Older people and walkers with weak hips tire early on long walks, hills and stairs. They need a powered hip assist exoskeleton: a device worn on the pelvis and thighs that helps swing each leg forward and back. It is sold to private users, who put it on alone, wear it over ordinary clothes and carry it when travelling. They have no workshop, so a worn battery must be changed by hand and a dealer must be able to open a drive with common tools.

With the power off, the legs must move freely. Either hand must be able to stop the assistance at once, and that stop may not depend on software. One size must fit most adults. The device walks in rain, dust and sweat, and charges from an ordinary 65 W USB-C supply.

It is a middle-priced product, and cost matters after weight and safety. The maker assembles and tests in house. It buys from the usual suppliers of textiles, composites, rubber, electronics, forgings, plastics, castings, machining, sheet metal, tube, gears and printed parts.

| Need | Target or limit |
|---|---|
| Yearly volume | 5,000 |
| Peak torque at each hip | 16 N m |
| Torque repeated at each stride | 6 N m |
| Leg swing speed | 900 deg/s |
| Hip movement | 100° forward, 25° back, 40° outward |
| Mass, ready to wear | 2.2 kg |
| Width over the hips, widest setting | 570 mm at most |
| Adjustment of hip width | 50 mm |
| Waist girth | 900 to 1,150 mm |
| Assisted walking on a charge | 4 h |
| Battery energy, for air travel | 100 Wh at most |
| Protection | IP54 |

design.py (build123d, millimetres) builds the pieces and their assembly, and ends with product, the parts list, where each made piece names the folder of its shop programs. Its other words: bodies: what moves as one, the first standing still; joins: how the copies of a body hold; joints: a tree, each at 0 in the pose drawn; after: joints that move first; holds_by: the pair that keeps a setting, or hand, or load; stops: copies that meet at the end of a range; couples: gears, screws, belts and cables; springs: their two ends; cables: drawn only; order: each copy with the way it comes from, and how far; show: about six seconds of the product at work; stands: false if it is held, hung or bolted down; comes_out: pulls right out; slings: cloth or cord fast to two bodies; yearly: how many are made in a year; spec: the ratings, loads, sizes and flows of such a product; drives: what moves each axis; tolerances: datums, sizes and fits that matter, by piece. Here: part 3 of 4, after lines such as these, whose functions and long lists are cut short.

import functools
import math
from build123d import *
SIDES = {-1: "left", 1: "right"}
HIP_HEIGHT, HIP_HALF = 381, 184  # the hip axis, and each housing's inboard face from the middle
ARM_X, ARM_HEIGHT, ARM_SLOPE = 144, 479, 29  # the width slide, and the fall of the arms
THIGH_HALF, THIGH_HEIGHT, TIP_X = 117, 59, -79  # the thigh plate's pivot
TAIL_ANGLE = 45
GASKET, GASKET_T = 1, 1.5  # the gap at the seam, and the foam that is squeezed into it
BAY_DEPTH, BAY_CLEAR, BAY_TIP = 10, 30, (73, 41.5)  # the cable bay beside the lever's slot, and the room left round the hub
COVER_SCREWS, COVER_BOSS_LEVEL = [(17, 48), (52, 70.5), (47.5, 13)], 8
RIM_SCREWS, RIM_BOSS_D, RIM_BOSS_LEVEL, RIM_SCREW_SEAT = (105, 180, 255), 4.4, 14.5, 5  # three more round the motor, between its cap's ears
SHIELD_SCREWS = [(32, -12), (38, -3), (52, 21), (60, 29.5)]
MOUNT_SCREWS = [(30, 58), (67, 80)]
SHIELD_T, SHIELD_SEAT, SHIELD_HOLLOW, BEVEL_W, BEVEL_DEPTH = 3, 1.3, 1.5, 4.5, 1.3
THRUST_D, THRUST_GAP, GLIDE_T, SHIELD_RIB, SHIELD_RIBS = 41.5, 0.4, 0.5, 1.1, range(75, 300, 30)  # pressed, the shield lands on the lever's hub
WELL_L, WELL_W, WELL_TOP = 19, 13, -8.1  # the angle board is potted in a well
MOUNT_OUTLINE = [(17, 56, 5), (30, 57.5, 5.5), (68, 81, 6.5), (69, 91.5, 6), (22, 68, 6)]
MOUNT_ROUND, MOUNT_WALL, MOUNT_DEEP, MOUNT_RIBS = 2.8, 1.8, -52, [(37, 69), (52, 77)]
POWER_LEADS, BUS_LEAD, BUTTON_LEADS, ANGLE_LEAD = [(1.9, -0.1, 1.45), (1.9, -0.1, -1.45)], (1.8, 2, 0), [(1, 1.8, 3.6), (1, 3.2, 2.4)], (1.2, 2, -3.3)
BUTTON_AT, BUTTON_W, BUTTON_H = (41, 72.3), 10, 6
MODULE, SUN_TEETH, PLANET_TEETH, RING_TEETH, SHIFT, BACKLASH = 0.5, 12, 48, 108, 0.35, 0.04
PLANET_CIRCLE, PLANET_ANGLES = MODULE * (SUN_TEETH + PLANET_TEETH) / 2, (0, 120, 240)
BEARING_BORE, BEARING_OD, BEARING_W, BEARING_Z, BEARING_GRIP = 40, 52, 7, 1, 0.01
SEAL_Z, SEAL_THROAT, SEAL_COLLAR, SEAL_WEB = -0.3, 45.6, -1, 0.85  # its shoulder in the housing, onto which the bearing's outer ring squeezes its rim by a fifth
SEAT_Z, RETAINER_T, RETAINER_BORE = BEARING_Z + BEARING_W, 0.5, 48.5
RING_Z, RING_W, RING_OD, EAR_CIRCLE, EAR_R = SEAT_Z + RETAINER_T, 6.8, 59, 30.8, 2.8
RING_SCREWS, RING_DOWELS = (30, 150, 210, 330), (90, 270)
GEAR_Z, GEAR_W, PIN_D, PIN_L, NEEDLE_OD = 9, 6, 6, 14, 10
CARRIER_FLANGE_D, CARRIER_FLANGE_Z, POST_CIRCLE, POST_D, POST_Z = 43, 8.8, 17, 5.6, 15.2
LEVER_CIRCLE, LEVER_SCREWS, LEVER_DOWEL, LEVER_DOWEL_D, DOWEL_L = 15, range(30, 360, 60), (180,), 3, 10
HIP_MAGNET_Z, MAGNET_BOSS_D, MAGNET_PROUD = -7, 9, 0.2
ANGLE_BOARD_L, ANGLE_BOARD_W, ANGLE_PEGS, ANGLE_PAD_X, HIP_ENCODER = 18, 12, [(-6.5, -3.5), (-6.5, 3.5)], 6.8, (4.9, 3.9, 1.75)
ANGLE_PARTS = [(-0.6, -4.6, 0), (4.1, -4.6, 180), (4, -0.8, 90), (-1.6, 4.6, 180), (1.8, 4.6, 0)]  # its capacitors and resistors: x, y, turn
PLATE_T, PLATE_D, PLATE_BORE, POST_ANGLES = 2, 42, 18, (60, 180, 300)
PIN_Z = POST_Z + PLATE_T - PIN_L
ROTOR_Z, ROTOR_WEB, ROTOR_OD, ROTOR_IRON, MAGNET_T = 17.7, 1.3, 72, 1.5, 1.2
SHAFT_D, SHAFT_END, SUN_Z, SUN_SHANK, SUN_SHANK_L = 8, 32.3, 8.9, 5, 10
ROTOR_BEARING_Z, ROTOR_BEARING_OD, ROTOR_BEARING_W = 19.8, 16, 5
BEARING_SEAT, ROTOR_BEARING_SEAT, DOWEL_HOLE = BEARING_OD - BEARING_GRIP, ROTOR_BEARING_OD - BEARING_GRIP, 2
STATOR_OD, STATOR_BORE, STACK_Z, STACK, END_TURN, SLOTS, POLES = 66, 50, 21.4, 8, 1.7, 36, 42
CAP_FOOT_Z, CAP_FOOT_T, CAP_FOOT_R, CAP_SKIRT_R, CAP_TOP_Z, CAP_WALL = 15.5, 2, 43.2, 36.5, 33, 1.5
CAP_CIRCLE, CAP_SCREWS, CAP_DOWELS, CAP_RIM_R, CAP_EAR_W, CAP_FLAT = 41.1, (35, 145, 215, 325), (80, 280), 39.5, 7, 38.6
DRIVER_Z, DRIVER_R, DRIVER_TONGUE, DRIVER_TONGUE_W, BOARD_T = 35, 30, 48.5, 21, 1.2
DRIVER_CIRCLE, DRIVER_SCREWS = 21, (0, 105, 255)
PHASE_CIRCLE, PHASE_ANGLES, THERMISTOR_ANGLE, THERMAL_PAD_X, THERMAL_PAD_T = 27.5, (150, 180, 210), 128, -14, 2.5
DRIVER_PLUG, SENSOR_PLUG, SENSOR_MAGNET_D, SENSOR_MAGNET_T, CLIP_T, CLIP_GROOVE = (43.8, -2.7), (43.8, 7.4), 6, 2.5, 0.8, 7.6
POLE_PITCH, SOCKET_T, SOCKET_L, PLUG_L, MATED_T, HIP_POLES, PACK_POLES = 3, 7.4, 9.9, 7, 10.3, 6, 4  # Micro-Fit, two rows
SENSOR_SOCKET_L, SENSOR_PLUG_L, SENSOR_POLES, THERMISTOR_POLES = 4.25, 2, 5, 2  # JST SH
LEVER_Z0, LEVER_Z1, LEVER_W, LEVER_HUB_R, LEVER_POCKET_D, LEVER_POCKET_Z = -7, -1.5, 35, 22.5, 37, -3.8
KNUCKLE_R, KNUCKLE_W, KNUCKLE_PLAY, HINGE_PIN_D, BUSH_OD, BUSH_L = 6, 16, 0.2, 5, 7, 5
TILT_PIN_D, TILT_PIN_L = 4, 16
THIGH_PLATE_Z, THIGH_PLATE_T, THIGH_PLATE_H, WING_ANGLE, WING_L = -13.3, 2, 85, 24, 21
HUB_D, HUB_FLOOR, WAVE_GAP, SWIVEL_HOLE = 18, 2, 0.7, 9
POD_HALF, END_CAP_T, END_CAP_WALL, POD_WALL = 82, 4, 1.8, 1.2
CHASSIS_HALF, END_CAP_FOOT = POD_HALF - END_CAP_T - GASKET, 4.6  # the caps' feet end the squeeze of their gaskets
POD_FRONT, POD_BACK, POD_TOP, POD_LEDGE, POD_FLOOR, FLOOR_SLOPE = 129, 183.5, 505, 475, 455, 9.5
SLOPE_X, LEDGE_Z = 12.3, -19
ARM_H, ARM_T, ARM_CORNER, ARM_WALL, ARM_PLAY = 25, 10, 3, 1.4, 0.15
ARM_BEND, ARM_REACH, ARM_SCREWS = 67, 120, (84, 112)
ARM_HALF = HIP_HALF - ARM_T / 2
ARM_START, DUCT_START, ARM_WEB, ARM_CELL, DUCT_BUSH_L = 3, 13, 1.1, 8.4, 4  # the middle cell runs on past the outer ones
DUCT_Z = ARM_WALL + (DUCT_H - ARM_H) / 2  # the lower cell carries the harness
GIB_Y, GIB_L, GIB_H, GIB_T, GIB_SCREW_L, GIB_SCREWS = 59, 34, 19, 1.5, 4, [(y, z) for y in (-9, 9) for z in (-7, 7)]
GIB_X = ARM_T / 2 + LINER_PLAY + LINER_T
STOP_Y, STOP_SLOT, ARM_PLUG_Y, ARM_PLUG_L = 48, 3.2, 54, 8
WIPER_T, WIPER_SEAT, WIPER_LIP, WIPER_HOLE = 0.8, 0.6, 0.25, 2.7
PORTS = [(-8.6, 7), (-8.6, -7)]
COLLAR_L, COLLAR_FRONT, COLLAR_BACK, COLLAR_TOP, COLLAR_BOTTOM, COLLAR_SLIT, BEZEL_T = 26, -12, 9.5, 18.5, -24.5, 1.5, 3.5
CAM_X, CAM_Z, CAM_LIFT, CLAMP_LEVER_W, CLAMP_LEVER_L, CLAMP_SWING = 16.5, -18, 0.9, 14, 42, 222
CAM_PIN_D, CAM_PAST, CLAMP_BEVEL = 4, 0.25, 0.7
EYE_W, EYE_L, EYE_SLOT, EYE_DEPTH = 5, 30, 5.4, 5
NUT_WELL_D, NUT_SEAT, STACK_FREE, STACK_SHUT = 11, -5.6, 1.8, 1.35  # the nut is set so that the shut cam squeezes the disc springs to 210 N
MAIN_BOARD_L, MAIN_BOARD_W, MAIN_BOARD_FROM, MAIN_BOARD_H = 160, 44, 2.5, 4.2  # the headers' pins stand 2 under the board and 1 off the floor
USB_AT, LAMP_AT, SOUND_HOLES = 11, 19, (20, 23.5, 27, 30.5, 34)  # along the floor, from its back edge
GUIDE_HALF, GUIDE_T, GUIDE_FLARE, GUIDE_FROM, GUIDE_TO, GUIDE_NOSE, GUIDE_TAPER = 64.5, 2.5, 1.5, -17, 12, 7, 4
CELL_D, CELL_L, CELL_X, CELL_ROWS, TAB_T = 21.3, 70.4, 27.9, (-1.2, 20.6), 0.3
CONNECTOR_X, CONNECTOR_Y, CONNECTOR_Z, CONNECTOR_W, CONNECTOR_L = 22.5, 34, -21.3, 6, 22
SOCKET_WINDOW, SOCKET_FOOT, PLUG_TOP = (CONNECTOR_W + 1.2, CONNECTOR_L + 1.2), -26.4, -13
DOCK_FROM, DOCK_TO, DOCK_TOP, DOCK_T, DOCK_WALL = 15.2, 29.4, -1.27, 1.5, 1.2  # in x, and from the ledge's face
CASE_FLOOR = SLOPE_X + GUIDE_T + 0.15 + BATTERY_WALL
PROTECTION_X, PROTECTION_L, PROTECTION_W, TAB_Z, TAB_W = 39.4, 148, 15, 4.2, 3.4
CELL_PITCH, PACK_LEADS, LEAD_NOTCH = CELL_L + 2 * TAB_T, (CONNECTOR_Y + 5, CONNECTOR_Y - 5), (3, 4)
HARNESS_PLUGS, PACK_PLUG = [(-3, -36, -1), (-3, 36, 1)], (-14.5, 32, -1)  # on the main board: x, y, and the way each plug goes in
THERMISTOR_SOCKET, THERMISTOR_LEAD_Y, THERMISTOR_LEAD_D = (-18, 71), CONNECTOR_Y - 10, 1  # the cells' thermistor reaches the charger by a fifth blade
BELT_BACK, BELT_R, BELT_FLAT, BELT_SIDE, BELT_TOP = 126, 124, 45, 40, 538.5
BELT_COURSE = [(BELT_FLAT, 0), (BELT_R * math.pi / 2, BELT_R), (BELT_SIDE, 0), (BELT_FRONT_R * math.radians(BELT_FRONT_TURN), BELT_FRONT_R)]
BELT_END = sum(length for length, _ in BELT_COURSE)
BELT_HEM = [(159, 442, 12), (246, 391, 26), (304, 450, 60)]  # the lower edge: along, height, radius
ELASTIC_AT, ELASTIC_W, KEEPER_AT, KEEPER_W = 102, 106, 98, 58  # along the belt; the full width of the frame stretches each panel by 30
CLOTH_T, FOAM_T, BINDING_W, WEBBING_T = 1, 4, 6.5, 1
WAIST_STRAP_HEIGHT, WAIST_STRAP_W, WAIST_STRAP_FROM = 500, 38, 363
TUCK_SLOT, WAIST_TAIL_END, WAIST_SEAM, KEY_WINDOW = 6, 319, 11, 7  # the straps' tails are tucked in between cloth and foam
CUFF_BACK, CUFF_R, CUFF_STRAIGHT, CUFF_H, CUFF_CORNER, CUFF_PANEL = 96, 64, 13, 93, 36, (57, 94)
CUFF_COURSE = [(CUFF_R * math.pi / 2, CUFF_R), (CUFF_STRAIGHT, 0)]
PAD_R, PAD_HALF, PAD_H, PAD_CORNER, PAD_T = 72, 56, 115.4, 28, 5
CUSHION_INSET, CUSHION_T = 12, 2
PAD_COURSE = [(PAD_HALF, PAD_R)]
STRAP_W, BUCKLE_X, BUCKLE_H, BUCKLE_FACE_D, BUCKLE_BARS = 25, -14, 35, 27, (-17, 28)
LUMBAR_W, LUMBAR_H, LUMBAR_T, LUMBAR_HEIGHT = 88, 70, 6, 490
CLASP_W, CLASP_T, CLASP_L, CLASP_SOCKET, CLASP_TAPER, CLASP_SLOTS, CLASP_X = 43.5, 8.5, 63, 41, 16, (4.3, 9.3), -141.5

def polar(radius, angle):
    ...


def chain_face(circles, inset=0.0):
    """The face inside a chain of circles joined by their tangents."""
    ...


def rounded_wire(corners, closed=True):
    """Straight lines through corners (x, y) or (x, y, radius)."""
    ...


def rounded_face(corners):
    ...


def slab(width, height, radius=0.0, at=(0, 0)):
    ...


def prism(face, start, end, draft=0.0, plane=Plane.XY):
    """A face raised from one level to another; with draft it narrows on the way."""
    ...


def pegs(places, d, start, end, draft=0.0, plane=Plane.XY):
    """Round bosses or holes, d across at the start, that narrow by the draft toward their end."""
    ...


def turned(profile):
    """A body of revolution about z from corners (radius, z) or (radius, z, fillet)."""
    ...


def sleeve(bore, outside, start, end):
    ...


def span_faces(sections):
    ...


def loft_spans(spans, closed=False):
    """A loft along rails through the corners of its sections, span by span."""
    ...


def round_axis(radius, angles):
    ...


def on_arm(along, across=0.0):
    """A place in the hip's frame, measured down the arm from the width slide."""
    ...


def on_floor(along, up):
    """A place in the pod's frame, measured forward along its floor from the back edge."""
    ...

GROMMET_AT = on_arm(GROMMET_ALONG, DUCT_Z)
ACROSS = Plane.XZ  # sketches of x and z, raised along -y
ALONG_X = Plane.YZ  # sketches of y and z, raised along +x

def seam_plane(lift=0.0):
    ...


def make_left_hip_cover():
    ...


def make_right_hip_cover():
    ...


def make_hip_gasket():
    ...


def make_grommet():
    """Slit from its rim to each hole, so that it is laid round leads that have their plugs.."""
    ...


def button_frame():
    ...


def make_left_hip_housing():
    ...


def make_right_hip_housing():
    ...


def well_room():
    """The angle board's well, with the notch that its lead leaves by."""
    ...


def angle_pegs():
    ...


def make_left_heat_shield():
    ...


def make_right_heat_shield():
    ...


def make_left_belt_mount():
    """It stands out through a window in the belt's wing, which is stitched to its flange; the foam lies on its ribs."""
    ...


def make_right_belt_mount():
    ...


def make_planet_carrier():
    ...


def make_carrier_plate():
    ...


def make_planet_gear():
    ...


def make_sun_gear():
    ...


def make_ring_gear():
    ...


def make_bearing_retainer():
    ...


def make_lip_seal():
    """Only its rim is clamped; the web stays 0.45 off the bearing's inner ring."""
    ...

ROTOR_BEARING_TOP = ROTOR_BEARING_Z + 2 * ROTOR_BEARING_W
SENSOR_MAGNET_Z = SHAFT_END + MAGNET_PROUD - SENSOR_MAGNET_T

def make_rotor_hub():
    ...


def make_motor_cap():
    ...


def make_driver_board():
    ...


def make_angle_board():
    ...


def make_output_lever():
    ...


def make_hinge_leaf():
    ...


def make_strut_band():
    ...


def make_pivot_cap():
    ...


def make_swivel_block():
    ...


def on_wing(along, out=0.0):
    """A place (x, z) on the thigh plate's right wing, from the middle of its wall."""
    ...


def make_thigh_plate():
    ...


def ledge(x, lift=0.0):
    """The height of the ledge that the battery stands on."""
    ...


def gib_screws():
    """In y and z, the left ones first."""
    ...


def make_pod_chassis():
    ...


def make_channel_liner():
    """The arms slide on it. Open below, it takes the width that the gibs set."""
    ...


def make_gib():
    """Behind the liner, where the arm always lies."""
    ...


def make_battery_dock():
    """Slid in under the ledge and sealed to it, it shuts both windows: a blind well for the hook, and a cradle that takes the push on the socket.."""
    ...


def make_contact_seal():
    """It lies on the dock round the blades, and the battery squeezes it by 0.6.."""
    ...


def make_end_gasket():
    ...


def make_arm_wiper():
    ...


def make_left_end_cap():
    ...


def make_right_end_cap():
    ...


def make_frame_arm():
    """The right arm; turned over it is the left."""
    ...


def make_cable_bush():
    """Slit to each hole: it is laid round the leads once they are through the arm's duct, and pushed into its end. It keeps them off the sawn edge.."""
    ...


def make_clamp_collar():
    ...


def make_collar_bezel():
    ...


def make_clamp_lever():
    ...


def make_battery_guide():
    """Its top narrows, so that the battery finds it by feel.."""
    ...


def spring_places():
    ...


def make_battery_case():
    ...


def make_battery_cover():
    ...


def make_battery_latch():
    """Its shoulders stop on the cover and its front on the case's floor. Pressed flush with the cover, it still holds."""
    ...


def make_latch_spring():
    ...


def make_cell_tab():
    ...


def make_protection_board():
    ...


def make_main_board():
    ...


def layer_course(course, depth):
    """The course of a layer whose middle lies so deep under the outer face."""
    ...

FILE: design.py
def on_course(course, along, depth, height):
    """The point that lies so far along a course, which leaves the origin toward +y and curls toward -x."""
    point, heading, left = Vector(0, 0), 90, abs(along)
    for k, (length, radius) in enumerate(course):
        step = left if k == len(course) - 1 else min(left, length)
        turn = math.degrees(step / radius) if radius else 0
        point += Vector(*polar(2 * radius * math.sin(step / radius / 2) if radius else step, heading + turn / 2))
        heading, left = heading + turn, left - step
    point += Vector(*polar(depth, heading + 90))
    return Vector(point.X, math.copysign(point.Y, along) if along else 0, height)


def knots(course):
    ends = [sum(length for length, _ in course[: k + 1]) for k in range(len(course) - 1)]
    return sorted(ends + [-end for end in ends])


def layer_corners(course, corners, depth):
    """Corners given along the outer face, as they lie in the flat blank of a layer."""
    def flat(along):
        done, left = 0, abs(along)
        for k, (length, radius) in enumerate(course):
            step = left if k == len(course) - 1 else min(left, length)
            done, left = done + step * (1 - depth / radius if radius else 1), left - step
        return math.copysign(done, along)

    return [(flat(along), *rest) for along, *rest in corners]


def wrapped(course, corners, depth, thickness, windows=()):
    """A blank of that outline and thickness, with its outer face so deep under the course."""
    middle = depth + thickness / 2
    own, edges = layer_course(course, middle), [e for outline in (corners, *windows) for e in rounded_wire(layer_corners(course, outline, middle)).edges()]
    runs = [(*sorted(((e @ 0).X, (e @ 1).X)), e) for e in edges if abs((e @ 0).X - (e @ 1).X) > 1e-6]
    breaks = []
    for along in sorted([x for run in runs for x in run[:2]] + [k for k in knots(own) if min(r[0] for r in runs) < k < max(r[1] for r in runs)]):
        breaks += [along] * (not breaks or along - breaks[-1] > 1e-4)

    def height(edge, along):
        a, mid, b = edge @ 0, edge @ 0.5, edge @ 1
        if min(abs(along - a.X), abs(along - b.X)) < 1e-4:
            return min(a, b, key=lambda end: abs(along - end.X)).Y
        if edge.geom_type == GeomType.LINE:
            return a.Y + (b.Y - a.Y) * (along - a.X) / (b.X - a.X)
        return edge.arc_center.Y + math.copysign(math.sqrt(max(edge.radius**2 - (along - edge.arc_center.X) ** 2, 0)), mid.Y - edge.arc_center.Y)

    def section(along, low, high):
        return [on_course(own, along, way * thickness / 2, level) - Vector(middle, 0, 0) for level, way in ((low, -1), (low, 1), (high, 1), (high, -1))]

    faces = [Face(Wire.make_polygon(section((e @ 0).X, (e @ 0).Y, (e @ 1).Y))) for e in edges if abs((e @ 0).X - (e @ 1).X) <= 1e-6]
    for start, end in zip(breaks, breaks[1:]):
        rims = sorted((e for low, high, e in runs if low < (start + end) / 2 < high), key=lambda e: height(e, (start + end) / 2))
        places = [start + (end - start) * (1 - math.cos(math.pi * k / 12)) / 2 for k in range(13)]
        for low, high in zip(rims[::2], rims[1::2]):
            faces += span_faces([section(along, height(low, along), height(high, along)) for along in places])
    with BuildPart() as blank:
        add(Solid(Shell(faces)).fix(), clean=False)
    return blank.part

def bound_edge(course, corners, thickness):
    """Binding tape folded round the edge of a padded blank."""
    lip, bead = 0.6, 1.3
    fold = [(BINDING_W, 0), (BINDING_W, -lip), (2, -bead), (-0.6, -lip), (-bead, thickness / 2), (-0.6, thickness + lip), (2, thickness + bead), (BINDING_W, thickness + lip), (BINDING_W, thickness), (0, thickness), (0, 0)]
    outline, spans = rounded_wire(corners), []
    face = Face(outline)
    for edge in outline.edges():
        count = max(round(edge.length / 5), 6)
        side = (edge % 0.5).rotate(Axis.Z, 90)
        turn = 90 if face.is_inside(edge @ 0.5 + side) else -90
        flats = [[(edge @ (k / count) + (edge % (k / count)).rotate(Axis.Z, turn) * inward, depth) for inward, depth in fold] for k in range(count + 1)]
        spans.append([[on_course(course, p.X, depth, p.Y) for p, depth in section] for section in flats])
    with BuildPart() as tape:
        add(loft_spans(spans, closed=True), clean=False)
    return tape.part


def both_ways(half):
    return half + [(-along, *rest) for along, *rest in half[::-1]]


def flipped(corners):
    return [(-along, *rest) for along, *rest in corners]


def belt_corners():
    return both_ways([*BELT_HEM, (BELT_END, BELT_HEM[-1][1], 12), (BELT_END, BELT_TOP, 12)])


def upright_band(start, end, low, high):
    return [(start, low), (end, low), (end, high), (start, high)]


def belt_back_corners():
    half = ELASTIC_AT - ELASTIC_W / 2
    return upright_band(-half, half, BELT_HEM[0][1], BELT_TOP)


def belt_wing_corners():
    """The right one, from the elastic panel to the buckle."""
    start, half = ELASTIC_AT + ELASTIC_W / 2, belt_corners()[: len(BELT_HEM) + 2]
    return [(start, BELT_HEM[0][1]), *half, (start, BELT_TOP)]


def belt_wing_windows():
    """For the belt mount, and for the waist strap's tail."""
    window, middle = chain_face(MOUNT_OUTLINE, -0.8), BELT_R - CLOTH_T / 2
    box = window.bounding_box()
    rim = window.intersect(slab(box.size.X - 0.4, box.size.Y + 2, at=tuple(box.center())[:2])).face().outer_wire()  # with square ends
    points = [edge @ (k / count) for edge in rim.order_edges() for count in [math.ceil(edge.length / (12 if edge.geom_type == GeomType.LINE else 3))] for k in range(count)]
    mount = [(BELT_FLAT + BELT_R * math.acos((p.X - BELT_BACK + BELT_R) / middle), HIP_HEIGHT + p.Y) for p in points]
    half = WAIST_STRAP_W / 2 + 0.7
    return [mount, upright_band(WAIST_STRAP_FROM, WAIST_STRAP_FROM + TUCK_SLOT, WAIST_STRAP_HEIGHT - half, WAIST_STRAP_HEIGHT + half)]


def belt_foam_windows():
    """The mounts' screws and their key pass here."""
    windows = []
    for x, y in MOUNT_SCREWS:
        lean = math.asin((x - BELT_BACK + BELT_R) / (BELT_R - CLOTH_T - FOAM_T / 2))
        along, half = BELT_FLAT + BELT_R * (math.pi / 2 - lean), (KEY_WINDOW / math.cos(lean) + FOAM_T * math.tan(lean)) / 2
        windows.append(upright_band(along - half, along + half, HIP_HEIGHT + y - KEY_WINDOW / 2, HIP_HEIGHT + y + KEY_WINDOW / 2))
    return windows + [flipped(window) for window in windows]


def belt_panel_corners():
    """The stiffening band that runs from the right hip to the buckle."""
    top, low = BELT_TOP - BINDING_W, BELT_HEM[-1][1] + BINDING_W
    under, root = WAIST_STRAP_HEIGHT - WAIST_STRAP_W / 2 - 1.5, WAIST_STRAP_FROM - 2
    return [(238, top), (238, top - 1.5), (286, 448), (306, low + 0.5, 40), (394, low + 0.5), (394, under), (root, under), (root, 489), (315, 491, 110), (267, top)]


def keeper_corners():
    return upright_band(-KEEPER_W / 2, KEEPER_W / 2, BELT_HEM[0][1] + BINDING_W, BELT_TOP - BINDING_W)


def cuff_corners():
    end = sum(length for length, _ in CUFF_COURSE)
    return both_ways([(end, -CUFF_H / 2, CUFF_CORNER), (end, CUFF_H / 2, CUFF_CORNER)])


def cuff_windows():
    """For the buckle strap's tail, at either end."""
    slot = upright_band(CUFF_PANEL[1] - 1, CUFF_PANEL[1] - 1 + TUCK_SLOT, -STRAP_W / 2 - 0.7, STRAP_W / 2 + 0.7)
    return [slot, flipped(slot)]


def cuff_panel_corners():
    (start, end), half = CUFF_PANEL, CUFF_H / 2 - BINDING_W
    return [(start, -half), (end, -half, 14), (end, half, 14), (start, half)]


def pad_corners(inset=0.0):
    half, high, corner = PAD_HALF - inset, PAD_H / 2 - inset, PAD_CORNER - inset
    return both_ways([(half, -high, corner), (half, high, corner)])


def make_belt_shell():
    return wrapped(BELT_COURSE, belt_back_corners(), 0, CLOTH_T)


def make_belt_elastic():
    """Between the belt's back and each wing, so that the wings follow the hips when the frame is widened."""
    return wrapped([(ELASTIC_W, BELT_R)], upright_band(-ELASTIC_W / 2, ELASTIC_W / 2, BELT_HEM[0][1], BELT_TOP), 0, CLOTH_T)


def make_right_belt_wing():
    return wrapped(BELT_COURSE, belt_wing_corners(), 0, CLOTH_T, belt_wing_windows())


def make_left_belt_wing():
    return wrapped(BELT_COURSE, flipped(belt_wing_corners()), 0, CLOTH_T, [flipped(window) for window in belt_wing_windows()])


def make_belt_foam():
    """Neoprene, which stretches with the elastic panels."""
    return wrapped(BELT_COURSE, belt_corners(), CLOTH_T, FOAM_T, belt_foam_windows())


def make_belt_binding():
    return bound_edge(BELT_COURSE, belt_corners(), CLOTH_T + FOAM_T)


def make_right_belt_panel():
    return wrapped(BELT_COURSE, belt_panel_corners(), -CLOTH_T, CLOTH_T)


def make_left_belt_panel():
    return wrapped(BELT_COURSE, flipped(belt_panel_corners()), -CLOTH_T, CLOTH_T)


def make_belt_keeper():
    """A plain band across the elastic panel, which runs free under it."""
    return wrapped([(KEEPER_W, BELT_R)], keeper_corners(), -WEBBING_T, WEBBING_T)


def make_lumbar_pad():
    with BuildPart() as pad:
        add(prism(slab(LUMBAR_W, LUMBAR_H, 15), 0, LUMBAR_T))
    return pad.part


def make_cuff_shell():
    return wrapped(CUFF_COURSE, cuff_corners(), 0, CLOTH_T, cuff_windows())


def make_cuff_foam():
    return wrapped(CUFF_COURSE, cuff_corners(), CLOTH_T, FOAM_T)


def make_cuff_binding():
    return bound_edge(CUFF_COURSE, cuff_corners(), CLOTH_T + FOAM_T)


def make_cuff_panel():
    return wrapped(CUFF_COURSE, cuff_panel_corners(), -CLOTH_T, CLOTH_T)


def make_thigh_pad():
    return wrapped(PAD_COURSE, pad_corners(), 0, PAD_T)


def make_pad_cushion():
    return wrapped(PAD_COURSE, pad_corners(CUSHION_INSET), PAD_T, CUSHION_T)


def make_pad_binding():
    return bound_edge(PAD_COURSE, pad_corners(), PAD_T)


# Bought parts
def revolved(profile):
    with BuildPart() as part:
        add(turned(profile))
    return part.part


def screw(d, length, head, key=0.0, point=None):
    """A screw under a head given from the shank to its top; with a hexagon socket, or without a key a cross recess."""
    tip, lead = point or (0.38 * d, 0.12 * d)
    top = head[-1][1]
    with BuildPart() as part:
        add(turned([(0, -length), (tip, -length), (d / 2, lead - length), *head, (0, top)]))
        with BuildSketch(Plane.XY.offset(top)):
            if key:
                RegularPolygon(key / 2, 6, major_radius=False)
            else:
                Rectangle(d, 0.22 * d)
                Rectangle(0.22 * d, d)
        extrude(amount=-0.4 * d, mode=Mode.SUBTRACT)
    return part.part


def cap_screw(d, length):  # ISO 4762
    r, key = {2: (1.9, 1.5), 3: (2.75, 2.5)}[d]
    return screw(d, length, [(d / 2, 0), (r, 0), (r, 0.9 * d), (r - 0.1 * d, d)], key)


def button_screw(d, length):  # ISO 7380
    return screw(d, length, [(d / 2, 0), (0.95 * d, 0), (0.95 * d, 0.2 * d, 0.15 * d), (0.45 * d, 0.55 * d)], {3: 2, 4: 2.5}[d])


def countersunk_screw(d, length, head, key=0.0):  # ISO 10642, DIN 965
    return screw(d, length, [(d / 2, (d - head) / 2), (head / 2, 0)], key)


def set_screw(d, length):  # ISO 4026
    return screw(d, length, [(d / 2, 0)], d / 2)


def tapping_screw(d, length):
    return screw(d, length, [(d / 2, 0), (0.95 * d, 0), (0.95 * d, 0.48 * d), (0.62 * d, 0.83 * d)], point=(0.1 * d, 0.8 * d))


def dowel(d, length):
    c = 0.1 * d
    return revolved([(0, 0), (d / 2 - c, 0), (d / 2, c), (d / 2, length - c), (d / 2 - c, length), (0, length)])


def ring(bore, outside, width, edge=0.0):
    return revolved([(bore / 2, 0, edge), (outside / 2, 0, edge), (outside / 2, width, edge), (bore / 2, width, edge)])


def make_output_bearing_outer_ring():
    return ring(BEARING_OD - 5.9, BEARING_OD, BEARING_W, 0.3)


def make_output_bearing_inner_ring():
    return ring(BEARING_BORE, BEARING_OD - 6, BEARING_W, 0.3)


def make_motor_stator():
    with BuildPart() as stator:
        with BuildSketch():
            Circle(STATOR_OD / 2)
            with PolarLocations(STATOR_OD / 2 - 2.5, SLOTS):
                Rectangle(7, 1.2, mode=Mode.SUBTRACT)
            Circle(STATOR_BORE / 2, mode=Mode.SUBTRACT)
        extrude(amount=STACK)
        with PolarLocations(STATOR_OD / 2 - 3.6, SLOTS, start_angle=180 / SLOTS):
            add(prism(slab(3.4, STACK + 2 * END_TURN, 1.2, (0, STACK / 2)), -2.4, 2.4, plane=ALONG_X))
    return stator.part


def make_motor_rotor():
    iron, top = ROTOR_OD / 2 - ROTOR_IRON, STACK_Z + STACK + 0.6
    with BuildPart() as rotor:
        add(sleeve(2 * iron, ROTOR_OD, ROTOR_Z, top))
        with BuildSketch(Plane.XY.offset(ROTOR_Z + ROTOR_WEB)):
            with PolarLocations(iron - MAGNET_T / 2 + 0.1, POLES):
                Rectangle(MAGNET_T + 0.2, 4.2)
        extrude(amount=top - ROTOR_Z - ROTOR_WEB)
    return rotor.part


def make_circlip():  # DIN 471, 8 x 0.8
    with BuildPart() as clip:
        with BuildSketch():
            with Locations((0, 0.3)):
                Circle(5)
            add(slab(6.6, 4, 1.2, (0, -4.4)))
            Circle(CLIP_GROOVE / 2, mode=Mode.SUBTRACT)
            Rectangle(1.8, 8, align=(Align.CENTER, Align.MAX), mode=Mode.SUBTRACT)
            with Locations((-2.1, -5.2), (2.1, -5.2)):
                Circle(0.6, mode=Mode.SUBTRACT)
        extrude(amount=CLIP_T)
    return clip.part


def make_wave_washer():
    """A little higher than its gap, which squeezes it."""
    sheet, rise = 0.25, WAVE_GAP - 0.05
    with BuildSketch() as section:
        with BuildLine():
            for level in (0, sheet):
                ThreePointArc((-6.1, rise + level), (0, level), (6.1, rise + level))
            for x in (-6.1, 6.1):
                Line((x, rise), (x, rise + sheet))
        make_face()
    with BuildPart() as washer:
        add(prism(section.sketch.face(), -7, 7, plane=ACROSS))
        add(sleeve(6.4, 12, -1, 2), mode=Mode.INTERSECT)
    return washer.part


def block(width, length, height, radius=0.0):
    with BuildPart() as part:
        add(prism(slab(width, length, radius), 0, height))
    return part.part


def harness_socket(poles):
    with BuildPart() as socket:
        add(prism(slab(SOCKET_T, POLE_PITCH * poles / 2 + 3.65), 0, SOCKET_L))
        add(prism(plug_nose(poles, 2.88), SOCKET_L, SOCKET_L - PLUG_L), mode=Mode.SUBTRACT)
    return socket.part


def plug_nose(poles, half=2.9):
    """Keyed by one cut corner."""
    end = POLE_PITCH * poles / 4 + 0.2
    return rounded_face([(-half, -end), (half, -end), (half, end - 1.2), (1.7, end), (-half, end)])


def harness_plug(poles):
    """With the room that its latch takes, on +x."""
    top, rear = MATED_T - SOCKET_T / 2, SOCKET_L + PLUG_L
    latch = rounded_face([(3, rear - 4), (3, rear - 6), (top - 1.2, rear - 6), (top - 1.2, SOCKET_L - 4), (top, SOCKET_L - 4), (top, rear - 1), (top - 1.2, rear - 1), (top - 1.2, rear - 4)])
    with BuildPart() as plug:
        add(prism(plug_nose(poles), SOCKET_L - PLUG_L, SOCKET_L))
        add([prism(slab(6.8, POLE_PITCH * poles / 2 + 0.85, 0.4), SOCKET_L, rear), prism(latch, -1.7, 1.7, plane=ACROSS)])
    return plug.part


def signal_socket(poles):
    with BuildPart() as socket:
        add(prism(slab(poles + 2, 2.9), 0, SENSOR_SOCKET_L))
        add(prism(slab(poles + 0.98, 2, at=(0, 0.15)), SENSOR_SOCKET_L, 1.25), mode=Mode.SUBTRACT)
    return socket.part


def signal_plug(poles):
    with BuildPart() as plug:
        add([prism(slab(poles + 1, 2, at=(0, 0.15)), 1.25, SENSOR_SOCKET_L), prism(slab(poles + 2, 2.8), SENSOR_SOCKET_L, SENSOR_SOCKET_L + SENSOR_PLUG_L)])
    return plug.part


def make_encoder_potting():
    """It covers the board, its parts and the lead's joints."""
    floor = -BAY_DEPTH - SHIELD_HOLLOW
    with BuildPart() as potting:
        add(well_room()[0])
        add([prism(slab(ANGLE_BOARD_L, ANGLE_BOARD_W, 1), floor, floor + BOARD_T), Pos(0, 0, floor + BOARD_T) * block(*HIP_ENCODER), *angle_pegs()], mode=Mode.SUBTRACT)
        add([prism(Pos(x, y) * Rot(0, 0, turn) * slab(2.6, 1.2), floor, floor + BOARD_T + 0.85) for x, y, turn in ANGLE_PARTS], mode=Mode.SUBTRACT)
        add(pegs([(0, floor + BOARD_T + ANGLE_LEAD[0] / 2 + 0.05)], ANGLE_LEAD[0], ANGLE_PAD_X, WELL_L, plane=ALONG_X), mode=Mode.SUBTRACT)
    return potting.part


def make_power_button():
    with BuildPart() as button:
        add(prism(slab(BUTTON_W, 3.4, at=(0, -1.7)), -BUTTON_H / 2, BUTTON_H / 2))
        add(prism(slab(BUTTON_W - 2, BUTTON_H - 2, 1.5), 0, -1, plane=ACROSS))
    return button.part


def make_usb_socket():  # USB-C, 8.94 x 3.26, with its sealing ring
    with BuildPart() as socket:
        add(prism(slab(8.94, 3.26, 1.3, (0, 1.63)), 0, 7.35, plane=ACROSS))
        add(prism(slab(9.5, 3.8, 1.75, (0, 1.65)), 0.3, 1.1, plane=ACROSS))
        add(prism(slab(8.34, 2.56, 1.1, (0, 1.63)), 0, 6.2, plane=ACROSS), mode=Mode.SUBTRACT)
        add(prism(slab(6.7, 0.7, 0, (0, 1.63)), 1.5, 6.2, plane=ACROSS))
    return socket.part


def blades(start, end):
    return [prism(slab(3.6, 0.8, at=(0, y)), start, end) for y in range(-8, 9, 4)]


def make_battery_socket():
    with BuildPart() as socket:
        add(prism(slab(*(size - 0.06 for size in SOCKET_WINDOW), 1.6), SOCKET_FOOT - CONNECTOR_Z, -0.3))
        add(blades(-0.3, 6))
    return socket.part


def make_battery_plug():
    with BuildPart() as plug:
        add(prism(slab(CONNECTOR_W + 0.1, CONNECTOR_L + 0.1, 1.5), 0, PLUG_TOP - CONNECTOR_Z))
        add(blades(0, 6.5), mode=Mode.SUBTRACT)
    return plug.part


def make_cell():  # 21700
    return revolved([(0, 0), (CELL_D / 2, 0, 0.8), (CELL_D / 2, CELL_L - 0.3, 0.8), (5, CELL_L - 0.3), (5, CELL_L), (0, CELL_L)])


def make_eye_bolt():  # DIN 444, M4
    with BuildPart() as bolt:
        add(pegs([(0, 0)], 8, -EYE_W / 2, EYE_W / 2, plane=ALONG_X) + pegs([(0, 0)], 4, 0, -EYE_L))
        add(pegs([(0, 0)], 4.05, -EYE_W, EYE_W, plane=ALONG_X), mode=Mode.SUBTRACT)
    return bolt.part


def make_lock_nut():  # ISO 10511, M4
    with BuildPart() as nut:
        with BuildSketch():
            RegularPolygon(3.5, 6, major_radius=False)
        extrude(amount=3.2)
        add(turned([(0, 3.2), (3.3, 3.2), (3.3, 5, 0.6), (0, 5)]))
        add(pegs([(0, 0)], 4, 0, 5), mode=Mode.SUBTRACT)
    return nut.part


def make_disc_springs():
    """Three of DIN 2093 A 8 in series, at their free height."""
    sheet, bore, rim = 0.4, 2.1, 4
    cone = STACK_FREE / 3 - sheet
    return revolved([
        (rim, 0), (rim, sheet), (bore + 0.2, cone + sheet), (rim, 2 * cone + sheet), (rim, 2 * cone + 3 * sheet), (bore, STACK_FREE), (bore, STACK_FREE - sheet),
        (rim - 0.2, 2 * cone + 2 * sheet), (bore, cone + 2 * sheet), (bore, cone),
    ])


def strap_slots(places):
    return [prism(slab(2.6, STRAP_W + 1.5, 0.6, (x, 0)), -5, 20) for x in places]


def make_cuff_buckle_socket():
    """Its round face looks along +z; the straps run along x."""
    front = BUCKLE_BARS[0]
    with BuildPart() as socket:
        with BuildSketch():
            add(slab(34, BUCKLE_H + 1, 11))
        with BuildSketch(Plane.XY.offset(7.5)):
            add(slab(33, BUCKLE_H, 11))
        with BuildSketch(Plane.XY.offset(12)):
            add(slab(BUCKLE_FACE_D - 1, BUCKLE_FACE_D - 1, BUCKLE_FACE_D / 2 - 0.6))
        loft(ruled=True)
        add(pegs([(0, 0)], BUCKLE_FACE_D - 2.5, 12, 12.8, 20))
        add(pegs([(0, 25), (0, -25)], 20, 6, 14, -12), mode=Mode.SUBTRACT)
        add(prism(slab(14, BUCKLE_H - 3, 2, (front + 0.5, 0)), 1.5, 4.5))
        add([*strap_slots([front - 2.2]), prism(slab(22, 20, at=(8, 0)), 1, 5)], mode=Mode.SUBTRACT)
    return socket.part


def make_cuff_buckle_plug():
    bar = BUCKLE_BARS[1]
    with BuildPart() as plug:
        add(prism(slab(bar + 5 - 17, BUCKLE_H, 4, ((bar + 5 + 17) / 2, 0)), 0.5, 6.5, 4))
        add(prism(slab(20, 19.8, at=(8, 0)), 1.1, 4.9))
        add([*strap_slots([bar - 5.5, bar]), prism(slab(12, STRAP_W + 1.5, at=(bar, 0)), 0, 2.5)], mode=Mode.SUBTRACT)  # a ladder lock
    return plug.part


def clasp_body(start, end):
    """A side-release buckle from its joint toward one strap; it thins toward the strap."""
    knee = end - math.copysign(CLASP_TAPER, end)
    side = rounded_face([(start, 0), (knee, 0), (end, 0.28 * CLASP_T), (end, 0.72 * CLASP_T), (knee, CLASP_T), (start, CLASP_T)])
    with BuildPart() as body:
        add(prism(slab(abs(end - start), CLASP_W, 4, ((start + end) / 2, 0)), 0, CLASP_T))
        add(prism(side, -CLASP_W, CLASP_W, plane=ACROSS), mode=Mode.INTERSECT)
        add([prism(slab(2.6, WAIST_STRAP_W + 1, at=(end - math.copysign(slot, end), 0)), -1, CLASP_T + 1) for slot in CLASP_SLOTS], mode=Mode.SUBTRACT)  # a ladder lock
    return body.part


def make_waist_buckle_socket():
    with BuildPart() as socket:
        add(clasp_body(0, -CLASP_SOCKET))
        add(pegs([(-18, 27), (-18, -27)], 22, 0, CLASP_T), mode=Mode.SUBTRACT)
        add([prism(slab(30, 36.5, at=(-15, 0)), 1.5, CLASP_T - 1.5), prism(slab(20, 50, at=(-17.5, 0)), 1.5, CLASP_T - 1.5)], mode=Mode.SUBTRACT)
    return socket.part


def make_waist_buckle_plug():
    prong = [(1, 14), (1, 18), (-7.7, 18), (-7.7, CLASP_W / 2), (-19, 20.5, 12), (-29, 10.5), (-29, 7.5), (-18, 14)]
    with BuildPart() as plug:
        add(clasp_body(0.1, CLASP_L - CLASP_SOCKET))
        add([prism(face, 1.7, CLASP_T - 1.7) for face in (rounded_face(prong), rounded_face([(x, -y, *r) for x, y, *r in prong]), slab(25, 5, at=(-11.5, 0)))])
    return plug.part


def webbing(course, width, loop=False):
    """Webbing on edge along a course in plan; a loop is sewn shut."""
    line = rounded_wire(course, loop)
    with BuildSketch() as plan:
        add(Face(line.offset_2d(WEBBING_T / 2)))
        if loop:
            add(Face(line.offset_2d(-WEBBING_T / 2)), mode=Mode.SUBTRACT)
    with BuildPart() as strap:
        extrude(plan.sketch, amount=width / 2, both=True)
    return strap.part


CUFF_END, OVER_BINDING, STRAND = CUFF_BACK - CUFF_R - CUFF_STRAIGHT, CUFF_R + 1.85, WEBBING_T + 0.1


def from_cuff():
    """A strap's way from its seam on the cuff over the binding, in x and the distance from the thigh's middle."""
    return [(CUFF_END + 13, CUFF_R + 0.5), (CUFF_END + 9.5, CUFF_R + 0.5, 4), (CUFF_END + 5, OVER_BINDING, 6)]


def round_wing():
    """Through the slot in the thigh plate's wing and round its edge."""
    corners = [on_wing(WING_L + 0.8, 1.8), on_wing(WING_L - 5.9, 1.8), on_wing(WING_L - 4.6, -1.8), on_wing(WING_L + 0.8, -1.8)]
    return [(TIP_X - z, x, r) for (x, z), r in zip(corners, (3, 0.7, 0.7, 3))]


def make_buckle_strap():
    """Through the buckle's ladder lock and back; its tail of 120 is tucked into the cuff."""
    bar, centre, tucked = BUCKLE_X + BUCKLE_BARS[1], CUFF_BACK - CUFF_R, CUFF_R - CLOTH_T - STRAND / 2
    ladder = [(bar - 5.2, OVER_BINDING, 0.8), (bar - 5.2, CUFF_R + 8.1, 0.8), (bar - 0.3, CUFF_R + 8.1, 0.8), (bar - 0.3, OVER_BINDING + STRAND, 0.8)]
    dive = [(CUFF_END + 5.2, OVER_BINDING + STRAND, 7), (CUFF_END + 13.6, CUFF_R + 1.5, 2)]
    tail = [(centre + x, y, radius) for angle, radius in ((85, 2), *((a, 50) for a in range(73, 10, -12)), (2, 0)) for x, y in [polar(tucked, angle)]]
    return webbing([*from_cuff(), *ladder, *dive, *tail], STRAP_W)


def make_plate_strap():
    bar = BUCKLE_X + BUCKLE_BARS[0]
    return webbing([*round_wing(), (bar - 6.8, CUFF_R + 1.9, 3), (bar - 2.6, CUFF_R + 1.9, 0.7), (bar - 2.6, CUFF_R + 6.1, 0.7), (bar - 7.5, CUFF_R + 6.1, 2)], STRAP_W, True)


def make_inner_strap():
    """Through the plate's slot and back onto itself, where its hook tab holds; it takes the cuff in by 55."""
    return webbing([*from_cuff(), (-33, OVER_BINDING, 25), *round_wing()[::-1], (-33.6, OVER_BINDING + STRAND, 25), (5, OVER_BINDING + STRAND)], STRAP_W)


def make_waist_strap():
    """The right one, in the product's x and y: through the buckle's ladder lock and back; its tail of 160 is tucked into the belt.
    Only its root is sewn, so that the padded ends slip under the buckle when the belt is drawn right in."""
    lying, tucked = -STRAND / 2, CLOTH_T + STRAND / 2

    def on_belt(along, depth, radius=80):
        return (*tuple(on_course(BELT_COURSE, along, depth, 0) + Vector(BELT_BACK, 0))[:2], radius)

    root, over_binding = WAIST_STRAP_FROM + TUCK_SLOT + 3, lying - 1.35
    course = [(root + WAIST_SEAM, lying), (root + 2 * WAIST_SEAM, lying - 0.4), (BELT_END - 7, over_binding), (BELT_END + 2, over_binding)]
    front, outer, (near, far) = CLASP_X + 0.6, CLASP_X - CLASP_T + 0.6, (CLASP_L / 2 - slot for slot in CLASP_SLOTS)
    knee = on_belt(BELT_END, 0)[1] - 12
    standing = [on_belt(root, lying, 0), *(on_belt(along, depth, 20) for along, depth in course), (front, knee, 20)]
    ladder = [(front, far, 0.8), (outer, far, 0.8), (outer, near, 0.8), (front - STRAND, near, 0.8)]
    back = [(front - STRAND, knee + 0.1, 21), *(on_belt(along, depth - STRAND, 21) for along, depth in course[::-1]), on_belt(root - 2, lying - STRAND - 0.1, 3)]
    tail = [on_belt(WAIST_STRAP_FROM, tucked, 3), *(on_belt(along, tucked) for along in range(WAIST_STRAP_FROM - 11, WAIST_TAIL_END, -11)), on_belt(WAIST_TAIL_END, tucked, 0)]
    return webbing(standing + ladder + back + tail, WAIST_STRAP_W)


# Where things stand
POD = Pos(ARM_X, 0, ARM_HEIGHT) * Rot(0, -ARM_SLOPE, 0)
MAIN_BOARD = POD * ACROSS.location * Pos(*on_floor(MAIN_BOARD_FROM + MAIN_BOARD_W / 2, MAIN_BOARD_H)) * Rot(-90, ARM_SLOPE - FLOOR_SLOPE, 0)
PROTECTION_BOARD = POD * Plane((PROTECTION_X + BOARD_T, 0, sum(CELL_ROWS) / 2), x_dir=(0, -1, 0), z_dir=(-1, 0, 0)).location
THERMISTOR_PLUG = MAIN_BOARD * Pos(*THERMISTOR_SOCKET, BOARD_T + 1.45) * ALONG_X.location
BELT = Pos(BELT_BACK, 0, 0)
WAIST_BUCKLE = Plane((CLASP_X, CLASP_SOCKET - CLASP_L / 2, WAIST_STRAP_HEIGHT), x_dir=(0, 1, 0), z_dir=(-1, 0, 0)).location
OVER = Rot(180, 0, 0)


def hip(side, turn=0):
    return Pos(0, side * HIP_HALF, HIP_HEIGHT) * Rot(-90 * side, 0, 0) * Rot(0, 0, turn)


def drive(side):
    return hip(side, -side * TAIL_ANGLE)


def leg(side):
    return hip(side, 180 * (side > 0))


def tip(side):
    return Plane((TIP_X, side * THIGH_HALF, THIGH_HEIGHT), x_dir=(0, -1, 0), z_dir=(-1, 0, 0)).location


def thigh(side, x=0.0):
    return Pos(x, side * THIGH_HALF, THIGH_HEIGHT)


def turned_to(side):
    return Rot(90 - 90 * side, 0, 0)


def pod_end(side, y):
    return POD * Pos(0, side * y, 0) * Rot(-90 * side, 0, 0)


def duct_ends(side):
    """Each with z into the arm."""
    ends = Plane((0, DUCT_START, side * DUCT_Z), x_dir=(1, 0, 0), z_dir=(0, 1, 0)), Plane((-ARM_REACH, ARM_HALF, side * DUCT_Z), x_dir=(0, 1, 0), z_dir=(1, 0, 0))
    return [POD * turned_to(side) * end.location for end in ends]


def on_belt_arc(along):
    return BELT * Pos(on_course(BELT_COURSE, along, 0, 0)) * Rot(0, 0, math.copysign(math.degrees((abs(along) - BELT_FLAT) / BELT_R), along))


def cam(side):
    return POD * Pos(CAM_X, side * (POD_HALF + COLLAR_L / 2), CAM_Z)


def cuff_buckle(side):
    return thigh(side, BUCKLE_X) * Pos(0, side * (CUFF_R + 1), 0) * Rot(-90 * side, 0, 0)


def gasket_place(side):
    seam, flip = seam_plane(GASKET_T * (side > 0)), lambda v: Vector(v.X, -side * v.Y, v.Z)
    return hip(side) * Plane(flip(seam.origin), x_dir=flip(seam.x_dir), z_dir=flip(seam.z_dir) * -side).location


def spots(frame, places, z):
    """Each place on both sides, the left first."""
    return [frame(side) * Pos(x, -side * y if frame is hip else y, z) for side in SIDES for x, y in places]


def on_main_board(x, y, way):
    """Where a socket lies, with its latch on top."""
    return MAIN_BOARD * Pos(x, y + way * (SOCKET_L + PLUG_L), BOARD_T + SOCKET_T / 2) * Rot(90 * way, 0, 0) * Rot(0, 0, 90 * way)


def under_drivers(place):
    """Where a socket hangs; the harness's has its latch toward the tail."""
    return [at * OVER for at in spots(drive, [place], DRIVER_Z)]


if __name__ == "__main__":
    axis, planets = [(0, 0)], round_axis(PLANET_CIRCLE, PLANET_ANGLES)
    angle_z, ledge_slope = -BAY_DEPTH - SHIELD_HOLLOW, math.degrees(math.atan(ledge(0) - ledge(1)))
    pad_x = TIP_X - THIGH_PLATE_Z + THIGH_PLATE_T
    pin = lambda length: ALONG_X.location * Pos(0, 0, -length / 2)
    arm, collar, bezel, clamp_lever, eye_bolt, cell, tab = make_frame_arm(), make_clamp_collar(), make_collar_bezel(), make_clamp_lever(), make_eye_bolt(), make_cell(), make_cell_tab()
    carrier, carrier_plate, planet, sun, ring_gear, retainer = make_planet_carrier(), make_carrier_plate(), make_planet_gear(), make_sun_gear(), make_ring_gear(), make_bearing_retainer()
    rotor_hub, motor_cap, stator, rotor, driver, gasket = make_rotor_hub(), make_motor_cap(), make_motor_stator(), make_motor_rotor(), make_driver_board(), make_hip_gasket()
    lever, leaf, band, pivot_cap, swivel_block, thigh_plate = make_output_lever(), make_hinge_leaf(), make_strut_band(), make_pivot_cap(), make_swivel_block(), make_thigh_plate()
    cuff_shell, cuff_foam, cuff_binding, cuff_panel, thigh_pad, pad_binding = make_cuff_shell(), make_cuff_foam(), make_cuff_binding(), make_cuff_panel(), make_thigh_pad(), make_pad_binding()
    outer_ring, inner_ring, lip_seal, circlip, grommet, button = make_output_bearing_outer_ring(), make_output_bearing_inner_ring(), make_lip_seal(), make_circlip(), make_grommet(), make_power_button()
    socket, plug, keeper, buckle_socket, buckle_plug = harness_socket(HIP_POLES), harness_plug(HIP_POLES), make_belt_keeper(), make_cuff_buckle_socket(), make_cuff_buckle_plug()
    buckle_strap, plate_strap, inner_strap, waist_strap = make_buckle_strap(), make_plate_strap(), make_inner_strap(), make_waist_strap()
    rotor_outer, rotor_inner, needles, bush = ring(10.7, ROTOR_BEARING_OD, ROTOR_BEARING_W), ring(SHAFT_D, 10.6, ROTOR_BEARING_W), ring(PIN_D + 0.02, NEEDLE_OD, GEAR_W, 0.3), ring(HINGE_PIN_D + 0.03, BUSH_OD, BUSH_L, 0.2)
    wave_washer, large_washer, magnet, encoder, thermal_pad = make_wave_washer(), ring(3.2, 9, 0.8), dowel(SENSOR_MAGNET_D, SENSOR_MAGNET_T), block(5, 4.4, 1.2), block(12, 30, THERMAL_PAD_T, 1)
    planet_pin, locating_pin, hinge_pin, tilt_pin, cam_pin = dowel(PIN_D, PIN_L), dowel(DOWEL_HOLE, DOWEL_L), dowel(HINGE_PIN_D, 30), dowel(TILT_PIN_D, TILT_PIN_L), dowel(CAM_PIN_D, CLAMP_LEVER_W)

    m2x6, m2x12, m3x12, m3x8, m3x10, m4x8 = cap_screw(2, 6), cap_screw(2, 12), cap_screw(3, 12), button_screw(3, 8), button_screw(3, 10), button_screw(4, 8)
    plate_screw, collar_screw, stop_screw, strut_screw = countersunk_screw(2, 6, 4.5, 1.3), countersunk_screw(2.5, 40, 5.6, 1.5), countersunk_screw(3, 12, 6.7, 2), countersunk_screw(4, 12, 7.7)
    cover_screw, rim_screw, pivot_screw, lock_nut, disc_springs, wiper = tapping_screw(2.9, 9.5), tapping_screw(2.2, 16), tapping_screw(2.2, 9.5), make_lock_nut(), make_disc_springs(), make_arm_wiper()
    end_gasket, cable_bush, latch_spring, elastic, cushion = make_end_gasket(), make_cable_bush(), make_latch_spring(), make_belt_elastic(), make_pad_cushion()
    middle_plug, upper_plug = block(8, 9, ARM_PLUG_L), block(8, 6.5, ARM_PLUG_L, 1.5)
    angle_board, hip_encoder, sensor_socket, sensor_plug, lever_dowel = make_angle_board(), block(*HIP_ENCODER), signal_socket(SENSOR_POLES), signal_plug(SENSOR_POLES), dowel(LEVER_DOWEL_D, DOWEL_L)
    potting, glide_washer, gib, gib_screw = make_encoder_potting(), ring(THRUST_D - 3.5, THRUST_D + 3.5, GLIDE_T), make_gib(), set_screw(3, GIB_SCREW_L)
    assembly = Compound(children=[
        POD * make_pod_chassis(),  # Pod chassis-1
        POD * make_channel_liner(),  # Channel liner-1
        *[POD * Pos(GIB_X, side * GIB_Y, 0) * ALONG_X.location * gib for side in SIDES],  # Gib
        *[POD * Pos(GIB_X + GIB_T + GIB_SCREW_L, *at) * Rot(0, 90, 0) * gib_screw for at in gib_screws()],  # Gib screw, thread lock
        POD * make_battery_dock(),  # Battery dock-1
        POD * Pos(CONNECTOR_X, CONNECTOR_Y, ledge(CONNECTOR_X, DOCK_TOP)) * Rot(0, ledge_slope, 0) * make_contact_seal(),  # Contact seal-1
        pod_end(-1, POD_HALF - END_CAP_T) * make_left_end_cap(),  # Left end cap-1
        pod_end(1, POD_HALF - END_CAP_T) * make_right_end_cap(),  # Right end cap-1
        pod_end(-1, POD_HALF - END_CAP_WALL) * Pos(*on_floor(SOUND_HOLES[2], 7), -0.2) * Rot(0, 0, FLOOR_SLOPE - ARM_SLOPE) * block(18, 4.4, 0.2, 2),  # Vent membrane-1
        *[pod_end(-1, y) * end_gasket for y in (CHASSIS_HALF, -CHASSIS_HALF - GASKET_T)],  # End gasket
        *[pod_end(side, POD_HALF - WIPER_SEAT) * wiper for side in SIDES],  # Arm wiper
        MAIN_BOARD * make_main_board(),  # Main board-1
        MAIN_BOARD * Pos(MAIN_BOARD_FROM + MAIN_BOARD_W / 2 - USB_AT, POD_HALF - 0.5, BOARD_T) * make_usb_socket(),  # Charging socket-1
        MAIN_BOARD * Pos(MAIN_BOARD_FROM + MAIN_BOARD_W / 2 - LAMP_AT, POD_HALF, BOARD_T + 1.65) * Rot(90, 0, 0) * dowel(1.6, 4),  # Light pipe-1
        *[on_main_board(*place) * socket for place in HARNESS_PLUGS],  # Pod socket
        *[on_main_board(*place) * plug for place in HARNESS_PLUGS],  # Pod plug
        on_main_board(*PACK_PLUG) * harness_socket(PACK_POLES),  # Pack socket-1
        on_main_board(*PACK_PLUG) * harness_plug(PACK_POLES),  # Pack plug-1
        THERMISTOR_PLUG * signal_socket(THERMISTOR_POLES),  # Thermistor socket-1
        THERMISTOR_PLUG * signal_plug(THERMISTOR_POLES),  # Thermistor plug-1
        POD * Pos(CONNECTOR_X, CONNECTOR_Y, CONNECTOR_Z) * make_battery_socket(),  # Battery socket-1
        POD * make_battery_guide(),  # Battery guide-1
        *[POD * Pos(SLOPE_X + GUIDE_T, side * STOP_Y, 0) * Rot(0, 90, 0) * stop_screw for side in SIDES],  # Stop screw
        *[POD * Pos(0, side * (POD_HALF + COLLAR_L / 2), 0) * collar for side in SIDES],  # Clamp collar
        *[pod_end(side, POD_HALF + COLLAR_L) * bezel for side in SIDES],  # Collar bezel
        *[pod_end(side, POD_HALF + COLLAR_L + BEZEL_T) * Pos(*port) * collar_screw for side in SIDES for port in PORTS],  # Collar screw, nylon patch
        *[cam(side) * Rot(0, 90, 0) * Rot(0, 0, 90) * eye_bolt for side in SIDES],  # Eye bolt
        *[cam(side) * Pos(NUT_SEAT + (STACK_FREE - STACK_SHUT) / 2 - CAM_X, 0, 0) * Rot(0, -90, 0) * disc_springs for side in SIDES],  # Clamp spring
        *[cam(side) * Pos(NUT_SEAT - STACK_SHUT - CAM_X, 0, 0) * Rot(0, -90, 0) * lock_nut for side in SIDES],  # Clamp nut
        *[cam(side) * Rot(90, 0, 0) * clamp_lever for side in SIDES],  # Clamp lever
        *[cam(side) * Rot(0, 0, 90) * pin(CLAMP_LEVER_W) * cam_pin for side in SIDES],  # Cam pin
        POD * make_battery_case(),  # Battery case-1
        POD * make_battery_cover(),  # Battery cover-1
        POD * make_battery_latch(),  # Battery latch-1
        *[POD * Pos(CASE_FLOOR, *place) * Rot(0, 90, 0) * latch_spring for place in spring_places()],  # Latch spring
        POD * Pos(CONNECTOR_X, CONNECTOR_Y, CONNECTOR_Z) * make_battery_plug(),  # Battery plug-1
        *[POD * Pos(CELL_X, 0, row) * Rot(90 * way, 0, 0) * Pos(0, 0, TAB_T + k * CELL_PITCH) * cell for way, row in zip(SIDES, CELL_ROWS) for k in (-1, 0)],  # Cell
        *[POD * Pos(CELL_X, k * CELL_PITCH + y, row) * Rot(-90 * way, 0, 0) * Pos(0, 0, -TAB_T / 2) * tab for way, row in zip(SIDES, CELL_ROWS) for k in (-1, 0) for y in (TAB_T / 2, CELL_PITCH - TAB_T / 2)],  # Cell tab
        PROTECTION_BOARD * make_protection_board(),  # Protection board-1
        *[POD * turned_to(side) * arm for side in SIDES],  # Frame arm
        *[end * cable_bush for side in SIDES for end in duct_ends(side)],  # Cable bush
        *[pod_end(side, ARM_PLUG_Y) * middle_plug for side in SIDES],  # Middle arm plug
        *[pod_end(side, ARM_PLUG_Y) * Pos(0, side * DUCT_Z) * upper_plug for side in SIDES],  # Upper arm plug
        *[at * OVER * m4x8 for at in spots(hip, [on_arm(along) for along in ARM_SCREWS], -ARM_WALL)],  # Arm screw, thread lock
        hip(-1) * make_left_hip_housing(),  # Left hip housing-1
        hip(1) * make_right_hip_housing(),  # Right hip housing-1
        hip(-1) * make_left_hip_cover(),  # Left hip cover-1
        hip(1) * make_right_hip_cover(),  # Right hip cover-1
        *[gasket_place(side) * gasket for side in SIDES],  # Hip gasket
        *[at * OVER * cover_screw for at in spots(hip, COVER_SCREWS, COVER_BOSS_LEVEL - 2)],  # Cover screw
        *[at * OVER * rim_screw for at in spots(drive, round_axis(CAP_CIRCLE, RIM_SCREWS), RIM_SCREW_SEAT)],  # Cover rim screw
        hip(-1) * make_left_heat_shield(),  # Left heat shield-1
        hip(1) * make_right_heat_shield(),  # Right heat shield-1
        *[at * angle_board for at in spots(drive, axis, angle_z)],  # Angle board
        *[at * hip_encoder for at in spots(drive, axis, angle_z + BOARD_T)],  # Hip encoder
        *[drive(side) * potting for side in SIDES],  # Encoder potting
        *[at * OVER * m3x8 for at in spots(hip, SHIELD_SCREWS, -BAY_DEPTH - SHIELD_SEAT)],  # Shield screw
        hip(-1) * make_left_belt_mount(),  # Left belt mount-1
        hip(1) * make_right_belt_mount(),  # Right belt mount-1
        *[at * OVER * m3x10 for at in spots(hip, MOUNT_SCREWS, -BAY_DEPTH - SHIELD_T - MOUNT_WALL)],  # Mount screw
        *[at * Rot(0, 0, 180 - side * ARM_SLOPE) * grommet for side, at in zip(SIDES, spots(hip, [GROMMET_AT], 0))],  # Grommet
        *[hip(side) * turned_to(-side) * Pos(0, 0, (BAY_DEPTH * 2 - BUTTON_H) * (side > 0)) * button_frame() * button for side in SIDES],  # Power and stop button
        *[at * lip_seal for at in spots(drive, axis, SEAL_Z)],  # Lip seal
        *[at * outer_ring for at in spots(drive, axis, BEARING_Z)],  # Output bearing outer ring
        *[at * inner_ring for at in spots(drive, axis, BEARING_Z)],  # Output bearing inner ring
        *[at * retainer for at in spots(drive, axis, SEAT_Z)],  # Bearing retainer
        *[at * ring_gear for at in spots(drive, axis, RING_Z)],  # Ring gear
        *[at * locating_pin for at in spots(drive, round_axis(EAR_CIRCLE, RING_DOWELS), SEAT_Z - 5)],  # Ring dowel
        *[at * m2x12 for at in spots(drive, round_axis(EAR_CIRCLE, RING_SCREWS), RING_Z + RING_W)],  # Ring screw, thread lock
        *[leg(side) * carrier for side in SIDES],  # Planet carrier
        *[at * magnet for at in spots(leg, axis, HIP_MAGNET_Z)],  # Hip magnet
        *[at * lever_dowel for at in spots(leg, round_axis(LEVER_CIRCLE, LEVER_DOWEL), LEVER_POCKET_Z)],  # Lever dowel
        *[at * planet_pin for at in spots(leg, planets, PIN_Z)],  # Planet pin
        *[at * Rot(0, 0, 180 / PLANET_TEETH) * planet for at in spots(leg, planets, GEAR_Z)],  # Planet gear
        *[at * needles for at in spots(leg, planets, GEAR_Z)],  # Needle bearing
        *[at * carrier_plate for at in spots(leg, axis, POST_Z)],  # Carrier plate
        *[at * plate_screw for at in spots(leg, round_axis(POST_CIRCLE, POST_ANGLES), POST_Z + PLATE_T)],  # Carrier screw, thread lock
        *[leg(side) * sun for side in SIDES],  # Sun gear
        *[leg(side) * rotor_hub for side in SIDES],  # Rotor hub
        *[leg(side) * rotor for side in SIDES],  # Motor rotor
        *[at * stator for at in spots(drive, axis, STACK_Z)],  # Motor stator
        *[drive(side) * Pos(0, 0, ROTOR_BEARING_Z + k * ROTOR_BEARING_W) * rotor_outer for side in SIDES for k in (1, 0)],  # Rotor bearing outer ring
        *[drive(side) * Pos(0, 0, ROTOR_BEARING_Z + k * ROTOR_BEARING_W) * rotor_inner for side in SIDES for k in (1, 0)],  # Rotor bearing inner ring
        *[at * circlip for at in spots(drive, axis, ROTOR_BEARING_TOP + 0.05)],  # Circlip
        *[at * magnet for at in spots(drive, axis, SENSOR_MAGNET_Z)],  # Encoder magnet
        *[drive(side) * motor_cap for side in SIDES],  # Motor cap
        *[at * locating_pin for at in spots(drive, round_axis(CAP_CIRCLE, CAP_DOWELS), CAP_FOOT_Z - 5.5)],  # Cap dowel
        *[at * m2x6 for at in spots(drive, round_axis(CAP_CIRCLE, CAP_SCREWS), CAP_FOOT_Z + CAP_FOOT_T)],  # Cap screw, thread lock
        *[at * thermal_pad for at in spots(drive, [(THERMAL_PAD_X, 0)], CAP_TOP_Z)],  # Thermal pad
        *[at * driver for at in spots(drive, axis, DRIVER_Z)],  # Driver board
        *[at * OVER * encoder for at in spots(drive, axis, DRIVER_Z)],  # Rotor encoder
        *[at * m2x6 for at in spots(drive, round_axis(DRIVER_CIRCLE, DRIVER_SCREWS), DRIVER_Z + BOARD_T)],  # Board screw, thread lock
        *[at * socket for at in under_drivers(DRIVER_PLUG)],  # Driver socket
        *[at * plug for at in under_drivers(DRIVER_PLUG)],  # Driver plug
        *[at * sensor_socket for at in under_drivers(SENSOR_PLUG)],  # Sensor socket
        *[at * sensor_plug for at in under_drivers(SENSOR_PLUG)],  # Sensor plug
        *[leg(side) * lever for side in SIDES],  # Output lever
